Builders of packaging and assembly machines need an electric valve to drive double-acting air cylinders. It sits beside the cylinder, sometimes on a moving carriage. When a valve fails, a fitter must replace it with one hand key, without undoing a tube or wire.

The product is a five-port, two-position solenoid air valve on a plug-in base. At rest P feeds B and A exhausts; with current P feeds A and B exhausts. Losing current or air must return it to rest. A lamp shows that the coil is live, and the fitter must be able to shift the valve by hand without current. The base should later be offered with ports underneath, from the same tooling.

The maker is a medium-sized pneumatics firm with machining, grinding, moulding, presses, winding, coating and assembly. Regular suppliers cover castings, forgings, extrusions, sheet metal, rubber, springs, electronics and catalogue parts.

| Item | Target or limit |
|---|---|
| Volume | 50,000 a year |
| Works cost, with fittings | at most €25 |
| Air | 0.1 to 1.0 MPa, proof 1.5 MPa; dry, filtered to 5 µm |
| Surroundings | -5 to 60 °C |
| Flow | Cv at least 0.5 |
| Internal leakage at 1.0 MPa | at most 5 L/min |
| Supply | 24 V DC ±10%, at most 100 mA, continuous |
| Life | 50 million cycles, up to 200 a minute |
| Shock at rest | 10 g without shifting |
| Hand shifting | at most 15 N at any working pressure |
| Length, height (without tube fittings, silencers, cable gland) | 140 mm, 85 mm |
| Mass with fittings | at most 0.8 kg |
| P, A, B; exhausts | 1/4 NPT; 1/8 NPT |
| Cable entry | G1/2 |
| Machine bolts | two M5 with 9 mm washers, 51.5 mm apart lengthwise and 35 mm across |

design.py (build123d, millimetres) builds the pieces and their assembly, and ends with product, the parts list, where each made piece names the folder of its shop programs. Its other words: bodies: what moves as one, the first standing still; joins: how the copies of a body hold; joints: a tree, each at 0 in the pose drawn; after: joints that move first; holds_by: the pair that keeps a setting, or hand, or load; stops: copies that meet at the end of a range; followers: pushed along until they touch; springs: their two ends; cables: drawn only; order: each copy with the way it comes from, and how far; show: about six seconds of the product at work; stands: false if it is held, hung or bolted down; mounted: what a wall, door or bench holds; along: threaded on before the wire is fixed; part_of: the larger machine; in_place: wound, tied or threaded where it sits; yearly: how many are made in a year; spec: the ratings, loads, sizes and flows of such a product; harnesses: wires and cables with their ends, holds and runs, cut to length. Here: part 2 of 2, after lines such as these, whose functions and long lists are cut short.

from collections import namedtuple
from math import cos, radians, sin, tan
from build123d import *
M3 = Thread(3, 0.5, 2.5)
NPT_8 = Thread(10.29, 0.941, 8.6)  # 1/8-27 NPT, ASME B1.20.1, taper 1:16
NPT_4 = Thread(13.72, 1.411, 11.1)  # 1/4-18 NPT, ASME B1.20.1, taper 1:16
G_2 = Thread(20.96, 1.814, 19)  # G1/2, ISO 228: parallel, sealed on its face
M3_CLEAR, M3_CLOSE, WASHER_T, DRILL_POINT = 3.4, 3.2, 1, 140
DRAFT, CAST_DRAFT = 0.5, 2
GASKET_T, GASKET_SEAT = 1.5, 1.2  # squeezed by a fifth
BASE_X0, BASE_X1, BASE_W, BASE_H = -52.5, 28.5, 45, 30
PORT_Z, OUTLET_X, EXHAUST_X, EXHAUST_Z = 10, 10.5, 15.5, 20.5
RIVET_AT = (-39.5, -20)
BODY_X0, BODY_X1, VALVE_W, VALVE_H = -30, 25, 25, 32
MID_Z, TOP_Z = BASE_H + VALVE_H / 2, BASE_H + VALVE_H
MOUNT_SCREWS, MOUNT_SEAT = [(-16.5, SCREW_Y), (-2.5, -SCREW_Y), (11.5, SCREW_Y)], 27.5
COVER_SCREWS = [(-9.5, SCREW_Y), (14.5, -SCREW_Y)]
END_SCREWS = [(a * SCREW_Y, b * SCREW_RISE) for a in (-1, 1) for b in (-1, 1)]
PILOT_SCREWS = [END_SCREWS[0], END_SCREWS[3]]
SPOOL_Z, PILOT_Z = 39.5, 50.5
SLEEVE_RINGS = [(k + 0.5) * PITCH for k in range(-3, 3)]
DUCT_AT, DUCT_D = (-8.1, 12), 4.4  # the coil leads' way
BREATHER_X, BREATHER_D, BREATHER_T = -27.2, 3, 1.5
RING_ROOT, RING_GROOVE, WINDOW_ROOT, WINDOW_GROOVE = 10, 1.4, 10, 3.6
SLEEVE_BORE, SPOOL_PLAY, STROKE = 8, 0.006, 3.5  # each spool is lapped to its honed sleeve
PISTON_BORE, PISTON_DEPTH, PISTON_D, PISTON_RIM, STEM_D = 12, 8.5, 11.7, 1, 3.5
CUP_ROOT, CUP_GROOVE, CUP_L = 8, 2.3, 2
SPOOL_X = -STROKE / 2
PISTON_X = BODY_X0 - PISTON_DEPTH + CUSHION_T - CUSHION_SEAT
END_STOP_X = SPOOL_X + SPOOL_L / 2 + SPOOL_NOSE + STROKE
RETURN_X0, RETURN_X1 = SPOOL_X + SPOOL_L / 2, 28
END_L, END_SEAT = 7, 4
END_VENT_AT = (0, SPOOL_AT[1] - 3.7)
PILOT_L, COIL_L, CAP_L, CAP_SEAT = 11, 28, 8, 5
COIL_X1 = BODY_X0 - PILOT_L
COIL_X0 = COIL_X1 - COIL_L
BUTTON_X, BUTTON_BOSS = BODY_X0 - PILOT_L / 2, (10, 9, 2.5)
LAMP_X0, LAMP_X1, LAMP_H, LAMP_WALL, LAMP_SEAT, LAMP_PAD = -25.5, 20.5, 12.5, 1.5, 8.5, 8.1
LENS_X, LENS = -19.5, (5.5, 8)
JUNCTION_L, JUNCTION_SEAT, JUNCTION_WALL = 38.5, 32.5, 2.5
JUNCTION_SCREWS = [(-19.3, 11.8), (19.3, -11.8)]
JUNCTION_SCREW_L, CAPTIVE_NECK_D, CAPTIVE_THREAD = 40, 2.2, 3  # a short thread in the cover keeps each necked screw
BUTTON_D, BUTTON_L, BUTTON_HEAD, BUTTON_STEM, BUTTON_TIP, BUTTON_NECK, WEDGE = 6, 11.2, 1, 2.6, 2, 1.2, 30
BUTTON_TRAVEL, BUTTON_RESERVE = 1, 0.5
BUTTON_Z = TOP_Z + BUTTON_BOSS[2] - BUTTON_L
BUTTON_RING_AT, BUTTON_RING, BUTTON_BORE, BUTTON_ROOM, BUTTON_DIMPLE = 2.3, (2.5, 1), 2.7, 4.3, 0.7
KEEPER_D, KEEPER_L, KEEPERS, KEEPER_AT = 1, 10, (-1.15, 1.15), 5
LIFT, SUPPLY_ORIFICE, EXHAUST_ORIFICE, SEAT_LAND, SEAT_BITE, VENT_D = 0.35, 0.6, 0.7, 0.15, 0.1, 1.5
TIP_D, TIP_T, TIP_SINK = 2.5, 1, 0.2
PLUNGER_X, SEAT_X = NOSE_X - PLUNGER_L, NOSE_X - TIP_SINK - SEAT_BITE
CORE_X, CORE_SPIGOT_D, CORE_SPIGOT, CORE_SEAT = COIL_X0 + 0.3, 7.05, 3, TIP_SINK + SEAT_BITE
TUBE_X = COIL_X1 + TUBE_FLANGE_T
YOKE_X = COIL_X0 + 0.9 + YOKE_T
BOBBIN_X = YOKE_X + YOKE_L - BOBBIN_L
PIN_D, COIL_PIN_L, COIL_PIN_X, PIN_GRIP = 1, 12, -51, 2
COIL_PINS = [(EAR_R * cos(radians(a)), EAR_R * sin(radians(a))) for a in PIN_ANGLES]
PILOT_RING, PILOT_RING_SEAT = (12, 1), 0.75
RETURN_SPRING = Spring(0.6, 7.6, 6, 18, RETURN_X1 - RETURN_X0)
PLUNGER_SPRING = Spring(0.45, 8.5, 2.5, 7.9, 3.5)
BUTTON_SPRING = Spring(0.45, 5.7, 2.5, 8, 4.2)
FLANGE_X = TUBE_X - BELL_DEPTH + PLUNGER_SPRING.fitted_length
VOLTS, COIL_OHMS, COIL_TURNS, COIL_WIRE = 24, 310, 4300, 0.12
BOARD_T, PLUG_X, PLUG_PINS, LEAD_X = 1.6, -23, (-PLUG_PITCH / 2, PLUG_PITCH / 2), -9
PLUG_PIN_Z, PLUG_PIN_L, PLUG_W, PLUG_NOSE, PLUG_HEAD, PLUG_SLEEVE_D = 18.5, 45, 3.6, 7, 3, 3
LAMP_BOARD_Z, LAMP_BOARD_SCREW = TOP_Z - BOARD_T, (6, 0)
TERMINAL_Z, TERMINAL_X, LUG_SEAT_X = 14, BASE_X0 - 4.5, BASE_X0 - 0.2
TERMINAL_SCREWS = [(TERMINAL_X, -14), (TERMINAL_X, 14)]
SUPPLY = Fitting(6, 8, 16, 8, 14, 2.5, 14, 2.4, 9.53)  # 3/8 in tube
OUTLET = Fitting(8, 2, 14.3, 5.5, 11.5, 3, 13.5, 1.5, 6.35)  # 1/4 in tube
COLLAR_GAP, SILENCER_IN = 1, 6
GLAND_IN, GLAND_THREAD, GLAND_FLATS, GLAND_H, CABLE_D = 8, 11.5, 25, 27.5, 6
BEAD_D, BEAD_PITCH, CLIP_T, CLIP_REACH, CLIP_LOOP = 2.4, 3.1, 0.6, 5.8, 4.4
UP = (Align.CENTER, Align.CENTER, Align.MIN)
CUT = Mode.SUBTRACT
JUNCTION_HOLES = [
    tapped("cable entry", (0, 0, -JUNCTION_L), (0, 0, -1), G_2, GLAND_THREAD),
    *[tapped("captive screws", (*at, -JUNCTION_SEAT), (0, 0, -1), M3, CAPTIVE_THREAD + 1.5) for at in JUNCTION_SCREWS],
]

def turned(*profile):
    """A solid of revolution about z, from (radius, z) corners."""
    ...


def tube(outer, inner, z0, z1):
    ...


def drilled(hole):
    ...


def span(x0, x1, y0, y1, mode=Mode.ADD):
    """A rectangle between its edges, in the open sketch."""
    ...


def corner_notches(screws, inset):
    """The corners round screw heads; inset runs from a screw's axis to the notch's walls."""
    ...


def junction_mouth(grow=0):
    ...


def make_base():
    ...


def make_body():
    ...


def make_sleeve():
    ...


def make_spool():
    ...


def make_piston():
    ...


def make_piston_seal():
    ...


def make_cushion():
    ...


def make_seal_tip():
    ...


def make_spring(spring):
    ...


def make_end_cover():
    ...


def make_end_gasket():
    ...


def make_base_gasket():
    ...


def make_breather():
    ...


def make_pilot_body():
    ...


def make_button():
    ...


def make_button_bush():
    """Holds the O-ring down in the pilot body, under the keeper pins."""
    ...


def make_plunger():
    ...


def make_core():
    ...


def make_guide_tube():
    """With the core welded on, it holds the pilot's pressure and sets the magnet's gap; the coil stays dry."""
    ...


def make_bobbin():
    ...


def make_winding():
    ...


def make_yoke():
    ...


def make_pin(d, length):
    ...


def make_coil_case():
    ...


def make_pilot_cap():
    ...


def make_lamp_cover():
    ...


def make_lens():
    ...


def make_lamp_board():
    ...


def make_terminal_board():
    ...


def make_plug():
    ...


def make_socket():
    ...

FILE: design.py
def junction_moulding():
    floor = JUNCTION_WALL - JUNCTION_L
    with BuildPart() as cover:
        with BuildSketch():
            RectangleRounded(BASE_W, BASE_H, 0.8)
        extrude(amount=-JUNCTION_L, taper=DRAFT)
        with BuildSketch(Plane.XZ):  # the sides lean in beyond the screw seats
            Polygon((BASE_W / 2 - 1.3, -JUNCTION_L), (BASE_W / 2, -JUNCTION_L), (BASE_W / 2, 1 - JUNCTION_SEAT), align=None)
            mirror(about=Plane.YZ)
        extrude(amount=BASE_H, both=True, mode=CUT)
        with BuildSketch(Plane.XY.offset(-JUNCTION_SEAT)):
            add(corner_notches(JUNCTION_SCREWS, 3))
        extrude(amount=JUNCTION_SEAT - JUNCTION_L, taper=-1, mode=CUT)
        extrude(junction_mouth(), floor, taper=DRAFT, mode=CUT)
        extrude(junction_mouth(1.6), -GASKET_SEAT, mode=CUT)
        with BuildSketch(Plane.XY.offset(floor)):  # boss of the gland's thread
            Circle(G_2.d / 2 + 3.6)
        extrude(amount=GLAND_IN - JUNCTION_WALL, taper=1)
        with BuildSketch(Plane.XY.offset(-JUNCTION_L)):
            Circle(G_2.core / 2 - 0.3)
        extrude(amount=GLAND_IN, taper=-1, mode=CUT)
        with BuildSketch():
            with Locations(*JUNCTION_SCREWS):
                Circle(M3_CLEAR / 2 + 0.25)
        extrude(amount=CAPTIVE_THREAD - JUNCTION_SEAT, taper=DRAFT, mode=CUT)
        with Locations(*JUNCTION_SCREWS):
            Hole(M3.core / 2 - 0.1)
    return cover.part


def make_junction_cover():
    with BuildPart() as cover:
        add(junction_moulding())
        add([drilled(hole) for hole in JUNCTION_HOLES], mode=CUT)
    return cover.part


def make_junction_gasket():
    with BuildPart() as gasket:
        with BuildSketch():
            add(junction_mouth(1.5))
            add(junction_mouth(), mode=CUT)
        extrude(amount=GASKET_T)
    return gasket.part


def hexagon(flats, z0, z1):
    corner = flats / 2 / cos(radians(30))
    with BuildPart() as nut:
        with BuildSketch(Plane.XY.offset(z0)):
            RegularPolygon(corner, 6)
        extrude(amount=z1 - z0)
        add(turned((0, z0), (0.49 * flats, z0), (corner + 0.1, z0 + 0.8), (corner + 0.1, z1 - 0.8), (0.49 * flats, z1), (0, z1)), mode=Mode.INTERSECT)
    return nut.part


def make_fitting(size):
    top = size.exposed + size.hex_h + size.neck_h
    with BuildPart() as fitting:
        add(turned((0, -size.engaged), (NPT_4.d / 2, -size.engaged), (NPT_4.d / 2, size.exposed), (0, size.exposed)))
        for k in range(int(size.exposed / NPT_4.pitch) - 1):  # the turns that stay outside
            z = (k + 0.7) * NPT_4.pitch
            add(turned((NPT_4.d / 2 - 0.7, z), (7, z - 0.6), (7, z + 0.6)), mode=CUT)
        add(hexagon(size.flats, size.exposed, top - size.neck_h))
        add(turned((0, top - size.neck_h), (size.neck / 2, top - size.neck_h), (size.neck / 2, top - 1.5), (size.neck / 2 - 0.7, top), (0, top)))
        Hole(size.tube / 2 - 0.7)
        with Locations((0, 0, top)):
            CounterBoreHole(size.tube / 2 + 0.05, size.tube / 2 + 0.9, 5, 15)
        add(tube(size.tube + 2.6, 0, top - 5, top - 3), mode=CUT)
    return fitting.part


def make_collar(size):
    top = size.exposed + size.hex_h + size.neck_h
    with BuildPart() as collar:
        add(tube(size.collar, size.tube + 0.1, top + COLLAR_GAP, top + COLLAR_GAP + size.collar_h))
        fillet(collar.edges().filter_by(GeomType.CIRCLE).group_by(Axis.Z)[-1], 0.4)
        add(tube(size.tube + 1.8, size.tube + 0.1, top - 4, top + COLLAR_GAP))
        add(tube(size.tube + 2.5, size.tube + 0.1, top - 4, top - 3))
    return collar.part


def make_silencer_body():
    with BuildPart() as body:
        add(tube(NPT_8.d, 0, -SILENCER_IN, 2.3))
        add(hexagon(12, 2.3, 6.5))
        Hole(3.2)
    return body.part


def make_silencer_cone():
    return turned((3.6, 6.5), (5.5, 6.5), (4.2, 24), (3.7, 24.5), (0, 24.5), (0, 22.5), (2.4, 22.5))


def make_gland_body():
    with BuildPart() as body:
        add(tube(G_2.d, 0, -GLAND_THREAD, 18))
        add(hexagon(GLAND_FLATS, 1.5, 7))
        Hole(7.5)
        add(tube(15, 11, 13, 15))
    return body.part


def make_gland_seal():
    return tube(15, CABLE_D - 0.2, 14.4, GLAND_H - 1.4)


def make_gland_washer():
    return tube(GLAND_FLATS, G_2.d, 0, 1.8)


def make_gland_nut():
    with BuildPart() as nut:
        add(tube(24.4, 0, 7.3, GLAND_H))
        fillet(nut.edges().sort_by(Axis.Z)[-1], 7.5)
        add(hexagon(GLAND_FLATS, 7.3, 18.5))
        with PolarLocations(14.5, 6):  # grip flutes on the corners
            Box(3, 2.6, 2 * GLAND_H, mode=CUT)
        add(turned((0, 0), (G_2.d / 2, 0), (G_2.d / 2, 18), (7.5, 20), (7.5, GLAND_H - 2), (4, GLAND_H - 2), (4, GLAND_H), (0, GLAND_H)), mode=CUT)
    return nut.part


def make_chain_clip():
    """An eye, and a loop round the chain's last bead."""
    with BuildPart() as clip:
        with BuildSketch():
            Circle(2.6)
            span(0, CLIP_REACH, -1.7, 1.7)
            Circle(1.55, mode=CUT)
        extrude(amount=CLIP_T)
        with Locations(Location((CLIP_REACH, 0, CLIP_LOOP / 2), (90, 0, 0))):
            Cylinder(CLIP_LOOP / 2, 3.4)
            Cylinder(CLIP_LOOP / 2 - 0.4, 2.6, mode=CUT)
            Cylinder(0.9, 3.4, mode=CUT)
            with Locations((CLIP_LOOP / 2, 0)):
                Box(2, 2.6, 1.2, mode=CUT)
    return clip.part


def make_bead_chain():
    side = -BASE_W / 2 - BEAD_D / 2 - 0.3
    first, last = ([(clip * Pos(CLIP_REACH + reach, 0, CLIP_LOOP / 2)).position for reach in (0.6, 0.6 + BEAD_PITCH)] for clip in CHAIN_CLIPS)
    way = Spline(first[1], (-82, -26.5, 17), (-80.5, side, 10), (-78, side, 2), (-76, -23.4, -1.3), (-73, -19, -1.6), (-68, -16.8, -1.5), (-62, -19.3, -1.6),
                 (-58.5, -23.4, -1.3), (-54, side, 2), (-49, side, 10), (-49.5, side, 22), (-51.5, side - 0.2, 29), (-51.5, -21, 32), last[1])
    count = round(way.length / BEAD_PITCH)
    beads = [first[0], *[way @ (k / count) for k in range(count + 1)], last[0]]
    with BuildPart() as chain:
        add([Solid.make_cylinder(0.3, (b - a).length, Plane(a, z_dir=b - a)) for a, b in zip(beads[::2], beads[1::2])])
        with Locations(*beads):
            Sphere(BEAD_D / 2)
        add([Solid.make_cylinder(0.3, (b - a).length - 1, Plane(a, z_dir=b - a).offset(0.5)) for a, b in zip(beads[1::2], beads[2::2])])
    return chain.part


def make_rivet():
    with BuildPart() as rivet:
        Cylinder(1.8, 1.2, align=UP)
        fillet(rivet.edges().sort_by(Axis.Z)[-1], 1.1)
        add(turned((0, 0), (1.02, 0), (1.02, -4.4), (0.8, -5), (0, -5)))  # its three grooves are drawn as a plain oversize
    return rivet.part


def make_screw(length, drive="cross"):
    with BuildPart() as screw:
        if drive == "socket":
            Cylinder(2.75, 3, align=UP)
            chamfer(screw.edges().sort_by(Axis.Z)[-1], 0.25)
            with BuildSketch(Plane.XY.offset(3)):
                RegularPolygon(1.25, 6, major_radius=False)
            extrude(amount=-1.6, mode=CUT)
        else:
            head = 2.4 if drive == "cross" else 1.8
            Cylinder(2.8, head, align=UP)
            fillet(screw.edges().sort_by(Axis.Z)[-1], 1.3)
            with Locations((0, 0, head)):
                for turn in (0, 90) if drive == "cross" else (90,):
                    Box(3 if drive == "cross" else 6, 0.8, head - 0.2, rotation=(0, 0, turn), mode=CUT)
        add(turned((0, 0), (M3.d / 2, 0), (M3.d / 2, 0.35 - length), (M3.d / 2 - 0.35, -length), (0, -length)))
    return screw.part


def make_captive_screw():
    with BuildPart() as screw:
        add(make_screw(JUNCTION_SCREW_L, "slot"))
        add(tube(M3_CLEAR, CAPTIVE_NECK_D, -JUNCTION_SEAT, 0), mode=CUT)
    return screw.part


def make_washer():
    with BuildPart() as washer:
        add(tube(5.6, 3.1, 0, WASHER_T))
        with Locations((2.2, 0)):
            Box(2, 0.3, WASHER_T, align=UP, mode=CUT)
    return washer.part


def make_o_ring(bore, cord):
    with BuildPart() as ring:
        Torus((bore + cord) / 2, cord / 2)
    return ring.part


def along(x, z, y=0, way=1):
    """A place whose own z runs along the spool."""
    return Plane((x, y, z), (0, way, 0), (way, 0, 0)).location


def port(x, z, side, turn=0):
    return Plane((x, side * BASE_W / 2, z), (1, 0, 0), (0, side, 0)).location * Rot(Z=turn)


POSE = Pos(Z=35) * Rot(X=-90)
VALVE_SEATS = [Pos(x, y, BASE_H + MOUNT_SEAT) for x, y in MOUNT_SCREWS]
END_SEATS = [along(BODY_X1 + END_SEAT, MID_Z + z, y) for y, z in END_SCREWS]
PILOT_SEATS = [along(COIL_X0 - CAP_SEAT, MID_Z + z, y, -1) for y, z in PILOT_SCREWS]
JUNCTION_HEADS = [along(BASE_X0 - JUNCTION_SEAT, BASE_H / 2 + z, y, -1) for y, z in JUNCTION_SCREWS]
CHAIN_CLIPS = [JUNCTION_HEADS[0] * Rot(Z=-20), Pos(*RIVET_AT, BASE_H) * Rot(Z=165)]
BREATHER_SEATS = [Pos(BREATHER_X, VALVE_W / 2, SPOOL_Z) * Rot(X=-90), along(BODY_X1 + END_L, MID_Z + END_VENT_AT[1])]
GLAND = along(BASE_X0 - JUNCTION_L, BASE_H / 2, way=-1)


def at(x, y, z):
    return [round(v, 3) for v in (POSE * Pos(x, y, z)).position]


if __name__ == "__main__":
    sleeve_ring, cushion, tip = make_o_ring(RING_ROOT, 1), make_cushion(), make_seal_tip()
    exhausts = [port(x, EXHAUST_Z, -1, turn) for x, turn in ((-EXHAUST_X, 10), (EXHAUST_X, 25))]
    outlets = [port(x, PORT_Z, 1, turn) for x, turn in ((-OUTLET_X, 20), (OUTLET_X, 0))]
    assembly = Compound(children=[
        POSE * make_base(),  # Base-1
        POSE * Pos(Z=BASE_H) * make_body(),  # Body-1
        POSE * Pos(Z=BASE_H + GASKET_SEAT - GASKET_T) * make_base_gasket(),  # Base gasket-1
        *[POSE * seat * make_washer() for seat in VALVE_SEATS + END_SEATS + PILOT_SEATS],  # Spring washer
        *[POSE * seat * Pos(Z=WASHER_T) * make_screw(35, "socket") for seat in VALVE_SEATS],  # Valve screw
        POSE * along(0, SPOOL_Z) * make_sleeve(),  # Sleeve-1
        *[POSE * along(x, SPOOL_Z) * sleeve_ring for x in SLEEVE_RINGS],  # Sleeve O-ring
        POSE * along(SPOOL_X, SPOOL_Z) * make_spool(),  # Spool-1
        POSE * along(RETURN_X0, SPOOL_Z) * make_spring(RETURN_SPRING),  # Return spring-1
        *[POSE * along(x, SPOOL_Z) * cushion for x in (BODY_X0 - PISTON_DEPTH, END_STOP_X)],  # Cushion
        POSE * along(PISTON_X, SPOOL_Z) * make_piston(),  # Piston-1
        POSE * along(PISTON_X + PISTON_RIM + CUP_GROOVE - CUP_L, SPOOL_Z) * make_piston_seal(),  # Piston seal-1
        *[POSE * along(x, MID_Z) * make_end_gasket() for x in (BODY_X0 - GASKET_SEAT, BODY_X1 + GASKET_SEAT - GASKET_T)],  # End gasket
        POSE * along(BODY_X1, MID_Z) * make_end_cover(),  # End cover-1
        *[POSE * seat * make_breather() for seat in BREATHER_SEATS],  # Breather
        *[POSE * seat * Pos(Z=WASHER_T) * make_screw(10) for seat in END_SEATS],  # End screw
        POSE * along(BODY_X0, MID_Z) * make_pilot_body(),  # Pilot body-1
        POSE * Pos(BUTTON_X, 0, BUTTON_Z) * make_button(),  # Override button-1
        POSE * Pos(BUTTON_X, 0, BUTTON_Z + BUTTON_RING_AT) * make_o_ring(*BUTTON_RING),  # Override O-ring-1
        POSE * Pos(BUTTON_X, 0, BUTTON_Z + BUTTON_RING_AT + RING_GROOVE / 2) * make_button_bush(),  # Override bush-1
        POSE * Pos(BUTTON_X, 0, BUTTON_Z + BUTTON_L - BUTTON_HEAD - BUTTON_SPRING.fitted_length) * make_spring(BUTTON_SPRING),  # Override spring-1
        *[POSE * along(BODY_X0 - KEEPER_L, BUTTON_Z + KEEPER_AT, y) * make_pin(KEEPER_D, KEEPER_L) for y in KEEPERS],  # Keeper pin
        POSE * along(TUBE_X + PILOT_RING_SEAT / 2, PILOT_Z) * make_o_ring(*PILOT_RING),  # Pilot O-ring-1
        POSE * along(PLUNGER_X, PILOT_Z) * make_plunger(),  # Plunger-1
        *[POSE * along(x, PILOT_Z, way=way) * tip for x, way in ((SEAT_X, 1), (PLUNGER_X + TIP_SINK, -1))],  # Seal tip
        POSE * along(FLANGE_X - PLUNGER_SPRING.fitted_length, PILOT_Z) * make_spring(PLUNGER_SPRING),  # Plunger spring-1
        POSE * along(CORE_X, PILOT_Z) * make_core(),  # Fixed core-1
        POSE * along(TUBE_X, PILOT_Z, way=-1) * make_guide_tube(),  # Guide tube-1
        POSE * along(BOBBIN_X, PILOT_Z) * make_bobbin(),  # Bobbin-1
        POSE * along(BOBBIN_X, PILOT_Z) * make_winding(),  # Winding-1
        POSE * along(YOKE_X, PILOT_Z) * make_yoke(),  # Yoke-1
        *[POSE * along(COIL_PIN_X, PILOT_Z + z, y) * make_pin(PIN_D, COIL_PIN_L) for y, z in COIL_PINS],  # Coil pin
        POSE * along(COIL_X1, MID_Z) * make_coil_case(),  # Coil case-1
        POSE * along(COIL_X0, MID_Z) * make_pilot_cap(),  # Pilot cap-1
        *[POSE * seat * Pos(Z=WASHER_T) * make_screw(50) for seat in PILOT_SEATS],  # Pilot screw
        POSE * Pos(Z=LAMP_BOARD_Z) * make_lamp_board(),  # Lamp board-1
        POSE * Pos(Z=TOP_Z) * make_lamp_cover(),  # Lamp cover-1
        POSE * Pos(LENS_X, 0, TOP_Z + LAMP_H - LAMP_WALL) * make_lens(),  # Lamp window-1
        *[POSE * Pos(x, y, TOP_Z + LAMP_SEAT) * make_screw(14) for x, y in COVER_SCREWS],  # Cover screw
        POSE * Pos(PLUG_X, 0, BASE_H) * make_plug(),  # Plug body-1
        *[POSE * Pos(PLUG_X, y, PLUG_PIN_Z) * make_pin(PIN_D, PLUG_PIN_L) for y in PLUG_PINS],  # Plug pin
        *[POSE * Pos(PLUG_X, y, TERMINAL_Z + BOARD_T) * make_socket() for y in PLUG_PINS],  # Socket contact
        POSE * Pos(TERMINAL_X, 0, TERMINAL_Z) * make_terminal_board(),  # Terminal board-1
        *[POSE * Pos(x, y, TERMINAL_Z + BOARD_T) * make_screw(6) for x, y in TERMINAL_SCREWS],  # Board screw
        POSE * Pos(*LAMP_BOARD_SCREW, TOP_Z) * make_screw(6),  # Board screw-3
        POSE * along(BASE_X0, BASE_H / 2) * make_junction_cover(),  # Junction cover-1
        POSE * along(BASE_X0 - GASKET_SEAT, BASE_H / 2) * make_junction_gasket(),  # Junction gasket-1
        *[POSE * head * Pos(Z=under) * make_captive_screw() for head, under in zip(JUNCTION_HEADS, (CLIP_T, 0))],  # Junction screw
        POSE * GLAND * Rot(Z=-10) * make_gland_body(),  # Gland body-1
        POSE * GLAND * make_gland_seal(),  # Gland seal-1
        POSE * GLAND * make_gland_washer(),  # Gland washer-1
        POSE * GLAND * Rot(Z=-5) * make_gland_nut(),  # Gland nut-1
        *[POSE * place * make_chain_clip() for place in CHAIN_CLIPS],  # Chain clip
        POSE * make_bead_chain(),  # Bead chain-1
        POSE * Pos(*RIVET_AT, BASE_H + CLIP_T) * make_rivet(),  # Drive rivet-1
        POSE * port(0, PORT_Z, -1, 5) * make_fitting(SUPPLY),  # Supply fitting-1
        POSE * port(0, PORT_Z, -1) * make_collar(SUPPLY),  # Supply collar-1
        *[POSE * place * make_fitting(OUTLET) for place in outlets],  # Outlet fitting
        *[POSE * place * make_collar(OUTLET) for place in outlets],  # Outlet collar
        *[POSE * place * make_silencer_body() for place in exhausts],  # Silencer body
        *[POSE * place * make_silencer_cone() for place in exhausts],  # Silencer cone
    ])


def made(name, material, finish):
    return {name: {"folder": name.lower().replace(" ", "_"), "material": material, "finish": finish}}


def unit(name, material, finish, grams, thread=None, length=0, start=0):
    threads = {"threads": [{"male": True, "d": thread.d, "pitch": thread.pitch, "from": [0, 0, -start], "to": [0, 0, -length]}]} if thread else {}
    return {"bought": name, "material": material, "finish": finish, "grams": grams, **threads}


def copies(name, count):
    return [f"{name}-{k + 1}" for k in range(count)]


def put(names, way, travel):
    return {"put": [names] if isinstance(names, str) else names, "from": way, "travel": travel}


def air(inlet, outlet, shifted):
    return {"of": "air", "bar": 10, "in": inlet, "out": outlet, "open": {"piston": STROKE * shifted}, "shut": {"piston": STROKE * (not shifted)}}


LEFT, RIGHT, ABOVE, BELOW, P_SIDE, AB_SIDE = [-1, 0, 0], [1, 0, 0], [0, 1, 0], [0, -1, 0], [0, 0, 1], [0, 0, -1]
MOUTH_P, MOUTH_A, MOUTH_B = at(0, -14, PORT_Z), at(-OUTLET_X, 13, PORT_Z), at(OUTLET_X, 13, PORT_Z)
MOUTH_EA, MOUTH_EB = at(-EXHAUST_X, -15, EXHAUST_Z), at(EXHAUST_X, -15, EXHAUST_Z)
PIN_TIP_X, DUCT, AMPS = COIL_PIN_X + COIL_PIN_L, (DUCT_AT[0], MID_Z + DUCT_AT[1]), VOLTS / COIL_OHMS
CABLE_WAY = [[-134, 22, 39], [-140, 42, 48], [-135, 68, 63], [-141, 85, 81], [-156, 94, 96], [-177, 102, 109], [-205, 108, 117], [-240, 112, 118]]
WASHERS = copies("Spring washer", 9)
SILVER, RESIN = "#bdbba6 paint", "#45443f plastic"
SUPPLY_NAME = "push-in pneumatic fitting 1/4 NPT, 3/8 in tube, straight, 10 bar"
OUTLET_NAME = "push-in pneumatic fitting 1/4 NPT, 1/4 in tube, straight, 10 bar"
SILENCER_NAME = "exhaust silencer 1/8 NPT, sintered bronze cone, 50 um"
GLAND_NAME = "cable gland G1/2, cable 5 to 9 mm, nylon, IP68"

product = {
    "name": "5/2 solenoid spool valve on a plug-in base",
    "yearly": 50000,
    "pieces": {
        **made("Base", "aluminium A380", SILVER), **made("Body", "aluminium A380", SILVER),
        **made("Sleeve", "stainless steel 440C", "stainless steel"), **made("Spool", "stainless steel 440C", "stainless steel"),
        **made("Piston", "acetal (POM)", "white plastic"), **made("Override button", "brass C360", "nickel"),
        **made("Override bush", "brass C360", "nickel"),
        **made("End cover", "acetal (POM)", RESIN), **made("Pilot body", "acetal (POM)", RESIN),
        **made("Coil case", "PA6-GF30", RESIN), **made("Pilot cap", "PA6-GF30", RESIN),
        **made("Lamp cover", "PBT-GF30", RESIN), **made("Junction cover", "PBT-GF30", RESIN),
        **made("Lamp window", "PC", "#e0a030 clear plastic"), **made("Plug body", "PBT-GF30", "black plastic"),
        **made("Bobbin", "PA6-GF30", "white plastic"), **made("Winding", "copper winding", "copper"),
        **made("Yoke", "steel DC01", "zinc steel"),
        **made("Fixed core", "stainless steel 430", "stainless steel"), **made("Plunger", "stainless steel 430", "stainless steel"),
        **made("Guide tube", "stainless steel 304", "stainless steel"),
        **made("Coil pin", "brass C260", "tin"), **made("Plug pin", "brass C260", "gold"),
        **made("Return spring", "stainless steel 304", "stainless steel"), **made("Plunger spring", "stainless steel 304", "stainless steel"),
        **made("Override spring", "stainless steel 304", "stainless steel"),
        **made("Base gasket", "rubber NBR", "black rubber"), **made("End gasket", "rubber NBR", "black rubber"),
        **made("Junction gasket", "rubber NBR", "black rubber"), **made("Seal tip", "rubber NBR", "black rubber"),
        **made("Cushion", "rubber PU", "#d8c890 plastic"),
        **made("Lamp board", "FR4", "green plastic"), **made("Terminal board", "FR4", "green plastic"),
        "Valve screw": {"bought": "ISO4762 M3x35", "finish": "nickel"},
        "End screw": {"bought": "ISO7045 M3x10", "finish": "nickel"},
        "Pilot screw": unit("cross-recess pan head screw M3 x 50, head 5.6 x 2.4", "mild steel", "nickel", 2.5, M3, 50),
        "Cover screw": {"bought": "ISO7045 M3x14", "finish": "nickel"},
        "Board screw": {"bought": "ISO7045 M3x6", "finish": "nickel"},
        "Junction screw": unit("captive slotted pan head screw M3 x 40, neck 2.2, head 5.6 x 1.8", "mild steel", "nickel", 1.6, M3, JUNCTION_SCREW_L, JUNCTION_SEAT),
        "Spring washer": unit("split lock washer 3.1 x 5.6 x 1, DIN 7980", "spring steel", "nickel", 0.12),
        "Keeper pin": {"bought": "ISO2338 1x10"},
        "Sleeve O-ring": {"bought": "ORING 10x1", "material": "rubber NBR"},
        "Override O-ring": {"bought": "ORING 2.5x1", "material": "rubber NBR"},
        "Pilot O-ring": {"bought": "ORING 12x1", "material": "rubber NBR"},
        "Breather": unit("press-in filter disc 3.1 x 1.5, sintered bronze, 40 um", "sintered bronze", "#c99a55 paint", 0.06),
        "Piston seal": unit("pneumatic piston lip seal 12 x 8 x 2, NBR", "rubber NBR", "black rubber", 0.12),
        "Socket contact": unit("solder receptacle for a 1 mm pin, gold-plated, 3 A", "brass", "gold", 0.2),
        "Drive rivet": unit("grooved pin 2 x 5, round head, steel, ISO 8746", "mild steel", "zinc steel", 0.18),
        "Bead chain": unit("bead chain 2.4 mm, nickel-plated steel", "mild steel", "nickel", 1.2),
        "Chain clip": unit("end coupling with eye for 2.4 mm beads", "mild steel", "nickel", 0.2),
        "Gland body": unit(GLAND_NAME, "pa6", "black plastic", 6.5, G_2, GLAND_THREAD),
        "Gland seal": unit(GLAND_NAME, "rubber", "black rubber", 2),
        "Gland washer": unit("flat sealing washer for G1/2, 25 x 1.8, NBR", "rubber NBR", "black rubber", 0.3),
        "Gland nut": unit(GLAND_NAME, "pa6", "black plastic", 4.2),
        "Supply fitting": unit(SUPPLY_NAME, "brass", "nickel", 22, NPT_4, SUPPLY.engaged),
        "Supply collar": unit(SUPPLY_NAME, "pom", "#2f9a5c plastic", 0.5),
        "Outlet fitting": unit(OUTLET_NAME, "brass", "nickel", 16, NPT_4, OUTLET.engaged),
        "Outlet collar": unit(OUTLET_NAME, "pom", "#3572d0 plastic", 0.4),
        "Silencer body": unit(SILENCER_NAME, "brass", "nickel", 6, NPT_8, SILENCER_IN),
        "Silencer cone": unit(SILENCER_NAME, "sintered bronze", "#c99a55 paint", 5),
    },
    "bodies": {"frame": [], "spool": ["Spool-1"], "piston": ["Piston-1", "Piston seal-1", "Cushion-1"],
               "plunger": ["Plunger-1", *copies("Seal tip", 2)], "override": ["Override button-1"]},
    "joins": [
        ["Cushion-1", "Piston-1", "press"], ["Cushion-2", "End cover-1", "press"],
        *[[tip, "Plunger-1", "overmould"] for tip in copies("Seal tip", 2)],
        *[["Coil case-1", part, "overmould"] for part in ("Bobbin-1", "Winding-1", "Yoke-1", *copies("Coil pin", 2))],
        *[[pin, part, how] for pin in copies("Coil pin", 2) for part, how in (("Bobbin-1", "press"), ("Winding-1", "solder"))],
        *[[pin, part, how] for pin in copies("Plug pin", 2) for part, how in (("Plug body-1", "overmould"), ("Lamp board-1", "solder"))],
        *[[socket, "Terminal board-1", "solder"] for socket in copies("Socket contact", 2)],
        ["Lamp window-1", "Lamp cover-1", "glue"], ["Drive rivet-1", "Base-1", "press"],
        ["Fixed core-1", "Guide tube-1", "weld"],  # by laser, all round
        ["Override bush-1", "Pilot body-1", "press"],
        ["Breather-1", "Body-1", "press"], ["Breather-2", "End cover-1", "press"], ["Junction gasket-1", "Junction cover-1", "glue"],
        *[["Bead chain-1", clip, "linked"] for clip in copies("Chain clip", 2)],  # the end beads snap in and swivel
    ],
    "joints": [
        {"name": "piston", "type": "slide", "on": "frame", "moves": "piston", "at": at(PISTON_X, 0, SPOOL_Z), "axis": RIGHT, "range": [0, STROKE], "holds_by": "load"},
        {"name": "spool", "type": "slide", "on": "frame", "moves": "spool", "at": at(0, 0, SPOOL_Z), "axis": RIGHT, "range": [0, STROKE]},
        {"name": "override", "type": "slide", "on": "frame", "moves": "override", "at": at(BUTTON_X, 0, TOP_Z), "axis": BELOW, "range": [0, BUTTON_TRAVEL]},
        {"name": "plunger", "type": "slide", "on": "frame", "moves": "plunger", "at": at(PLUNGER_X, 0, PILOT_Z), "axis": LEFT, "range": [0, LIFT]},
    ],
    "followers": [{"joint": "spool", "between": ["Spool-1", "Piston-1"], "toward": -1},
                  {"joint": "plunger", "between": ["Plunger-1", "Override button-1"], "toward": -1}],  # the coil lifts it too, without the button
    "stops": [
        {"joint": "piston", "at": 0, "between": ["Cushion-1", "Pilot body-1"]},
        {"joint": "spool", "at": STROKE, "between": ["Spool-1", "Cushion-2"]},
        {"joint": "plunger", "at": 0, "between": ["Seal tip-1", "Pilot body-1"]},
        {"joint": "plunger", "at": LIFT, "between": ["Plunger-1", "Fixed core-1"]},
        {"joint": "override", "at": 0, "between": ["Override button-1", "Keeper pin-1"]},
        {"joint": "override", "at": BUTTON_TRAVEL, "between": ["Override button-1", "Plunger-1"]},  # with the plunger on the core
    ],
    "springs": [
        {"copy": "Return spring-1", "from": ["spool", at(RETURN_X0, 0, SPOOL_Z)], "to": ["frame", at(RETURN_X1, 0, SPOOL_Z)]},
        {"copy": "Plunger spring-1", "from": ["frame", at(FLANGE_X - PLUNGER_SPRING.fitted_length, 0, PILOT_Z)], "to": ["plunger", at(FLANGE_X, 0, PILOT_Z)]},
        {"copy": "Override spring-1", "from": ["frame", at(BUTTON_X, 0, BUTTON_Z + BUTTON_L - BUTTON_HEAD - BUTTON_SPRING.fitted_length)],
         "to": ["override", at(BUTTON_X, 0, BUTTON_Z + BUTTON_L - BUTTON_HEAD)]},
    ],
    "order": [
        {"group": "sleeve", "steps": [{"put": ["Sleeve-1"]}, put(copies("Sleeve O-ring", 6), RIGHT, 45), put("Spool-1", RIGHT, 45)]},
        {"group": "end", "steps": [{"put": ["End cover-1"]}, put(["Cushion-2", "End gasket-2"], LEFT, 15), put("Breather-2", RIGHT, 5)]},
        {"group": "piston", "steps": [{"put": ["Piston-1"]}, put(["Piston seal-1", "Cushion-1"], LEFT, 10)]},
        {"group": "override", "steps": [{"put": ["Override button-1"]}, put("Override spring-1", BELOW, 15)]},
        {"group": "pilot", "steps": [{"put": ["Pilot body-1"]}, put("Override O-ring-1", ABOVE, 15), put("Override bush-1", ABOVE, 15), put("@override", ABOVE, 15), put(copies("Keeper pin", 2), RIGHT, 12), put("Pilot O-ring-1", LEFT, 5),
                                     put("@piston", RIGHT, 15), put("End gasket-1", RIGHT, 15)]},
        {"group": "plunger", "steps": [{"put": ["Plunger-1"]}, put("Seal tip-1", RIGHT, 5), put("Seal tip-2", LEFT, 5),  # the tips are moulded in place
                                       put("Plunger spring-1", LEFT, 20)]},
        {"group": "tube", "steps": [{"put": ["Guide tube-1"]}, put("Fixed core-1", LEFT, 10)]},
        {"group": "coil", "steps": [{"put": ["Bobbin-1"]}, put(copies("Coil pin", 2), RIGHT, 10), {"put": ["Winding-1"], "in_place": "wound"},
                                    put("Yoke-1", BELOW, 25), put("Coil case-1", LEFT, 30)]},  # the case is moulded in place
        {"group": "plug", "steps": [{"put": ["Plug body-1"]}, put(copies("Plug pin", 2), ABOVE, 20)]},  # the body is moulded round the pins
        {"group": "lamp cover", "steps": [{"put": ["Lamp cover-1"]}, put("Lamp window-1", BELOW, 15)]},
        {"group": "valve", "steps": [
            {"put": ["Body-1"]}, put("Breather-1", AB_SIDE, 5), put("@sleeve", RIGHT, 55),
            put("Return spring-1", RIGHT, 15), put("@end", RIGHT, 15), put(WASHERS[3:7], RIGHT, 8), put(copies("End screw", 4), RIGHT, 15),
            put("@pilot", LEFT, 15), put("@plunger", LEFT, 10), put("@tube", LEFT, 20), put("@coil", LEFT, 35),
            put("Pilot cap-1", LEFT, 10), put(WASHERS[7:], LEFT, 8), put(copies("Pilot screw", 2), LEFT, 55),
            put("@plug", BELOW, 40), put("Lamp board-1", ABOVE, 10), put("Board screw-3", ABOVE, 10),
            put("@lamp cover", ABOVE, 15), put(copies("Cover screw", 2), ABOVE, 20), put("Base gasket-1", BELOW, 15)]},
        {"group": "terminals", "steps": [{"put": ["Terminal board-1"]}, put(copies("Socket contact", 2), ABOVE, 5)]},
        {"group": "junction", "steps": [{"put": ["Junction cover-1"]}, put("Junction gasket-1", RIGHT, 5)]},
        {"put": ["Base-1"]}, put("@terminals", LEFT, 45), put(copies("Board screw", 2), ABOVE, 25),
        put("@valve", ABOVE, 20), put(WASHERS[:3], ABOVE, 25), put(copies("Valve screw", 3), ABOVE, 55),
        put("@junction", LEFT, 25), put("Chain clip-1", LEFT, 10), put(copies("Junction screw", 2), LEFT, 50),
        put("Gland washer-1", LEFT, 5), put(["Gland body-1", "Gland seal-1", "Gland nut-1"], LEFT, 15),
        put("Chain clip-2", ABOVE, 40), put("Drive rivet-1", ABOVE, 40),
        {"put": ["Bead chain-1"], "in_place": "threaded"},  # snapped into its clips by hand
        put(["Supply fitting-1", "Supply collar-1"], P_SIDE, 15),
        *[put([f"Silencer body-{k}", f"Silencer cone-{k}"], P_SIDE, 30) for k in (1, 2)],
        *[put([f"Outlet fitting-{k}", f"Outlet collar-{k}"], AB_SIDE, 15) for k in (1, 2)],
    ],
    "harnesses": [
        {"name": "Coil leads", "after": "Board screw-3",
         "ends": {"coil": {"on": "Coil pin-1", "by": "solder", "at": at(PIN_TIP_X, *DUCT), "out": RIGHT, "after": "Coil case-1",  # one lead on each pin
                           "pins": {str(k): at(PIN_TIP_X, y, PILOT_Z + z) for k, (y, z) in enumerate(COIL_PINS, 1)}},
                  "lamp": {"board": "Lamp board-1", "ref": "J2", "out": P_SIDE}},
         "holds": {"bay": {"at": at(PLUG_X, *DUCT), "along": RIGHT}},
         "runs": [{"via": ["coil", 16, "bay"], "cover": "white sleeve"},
                  {"via": ["bay", 18, at(-18, -8.5, 59), at(-13, -9, 63.5), "lamp"], "dressed": True}],
         "wires": [[net, f"coil.{k}", f"lamp.{k}", f"AWG28 {colour}", AMPS] for k, net, colour in ((1, "COIL", "red"), (2, "GND", "black"))]},
        {"name": "Supply", "after": "Valve screw-3",
         "ends": {"terminals": {"board": "Terminal board-1", "ref": "J1", "fitted_in_place": True},
                  "control": {"by": "open", "at": CABLE_WAY[-1], "out": RIGHT}},
         "holds": {"gland": {"by": "Gland seal-1", "at": at(BASE_X0 - JUNCTION_L - 20, 0, BASE_H / 2), "along": LEFT, "after": "Gland nut-1"}},
         "runs": [["terminals", 41, "gland"], {"via": ["gland", 218, *CABLE_WAY[:-1], "control"], "dressed": True}],
         "cables": [{"kind": "2x0.75 light grey cable", "d": CABLE_D, "from": "terminals", "to": "control",
                     "cores": [["+24V", "2", "1", "brown", AMPS], ["GND", "1", "2", "blue", AMPS]]}]},
    ],
    "show": [{"move": {"override": BUTTON_TRAVEL}, "seconds": 0.7}, {"move": {"piston": STROKE}, "seconds": 0.8},
             {"move": {"override": 0}, "seconds": 0.7}, {"move": {"piston": 0}, "seconds": 0.8},
             {"light": True, "seconds": 0.7}, {"move": {"piston": STROKE}, "seconds": 0.8}, {"light": False, "seconds": 0.7}, {"move": {"piston": 0}, "seconds": 0.8}],
    "stands": False,
    "mounted": ["Base-1"],
    "part_of": "pneumatic machine",

    "spec": {
        "volts": 24, "watts": 1.8,
        "mates": [["Base-1", "1/4 NPT"], ["Base-1", "1/8 NPT"], ["Junction cover-1", "G1/2 port"]],
        "work": [{"drive": "piston", "by": "fluid", "out": "spool", "travel": STROKE, "rated": 11.3},  # at the least pressure, 1 bar
                 {"drive": "override", "by": "finger", "out": "plunger", "travel": LIFT}],  # from seat to seat
        "loads": [{"in": "Base-1", "bar": 15}, {"in": "Body-1", "bar": 15}, {"in": "Pilot body-1", "bar": 15}, {"in": "Guide tube-1", "bar": 15}],
        "flows": [air(MOUTH_P, MOUTH_B, False), air(MOUTH_A, MOUTH_EA, False), air(MOUTH_P, MOUTH_A, True), air(MOUTH_B, MOUTH_EB, True)],  # shut lands still seep
    },
}
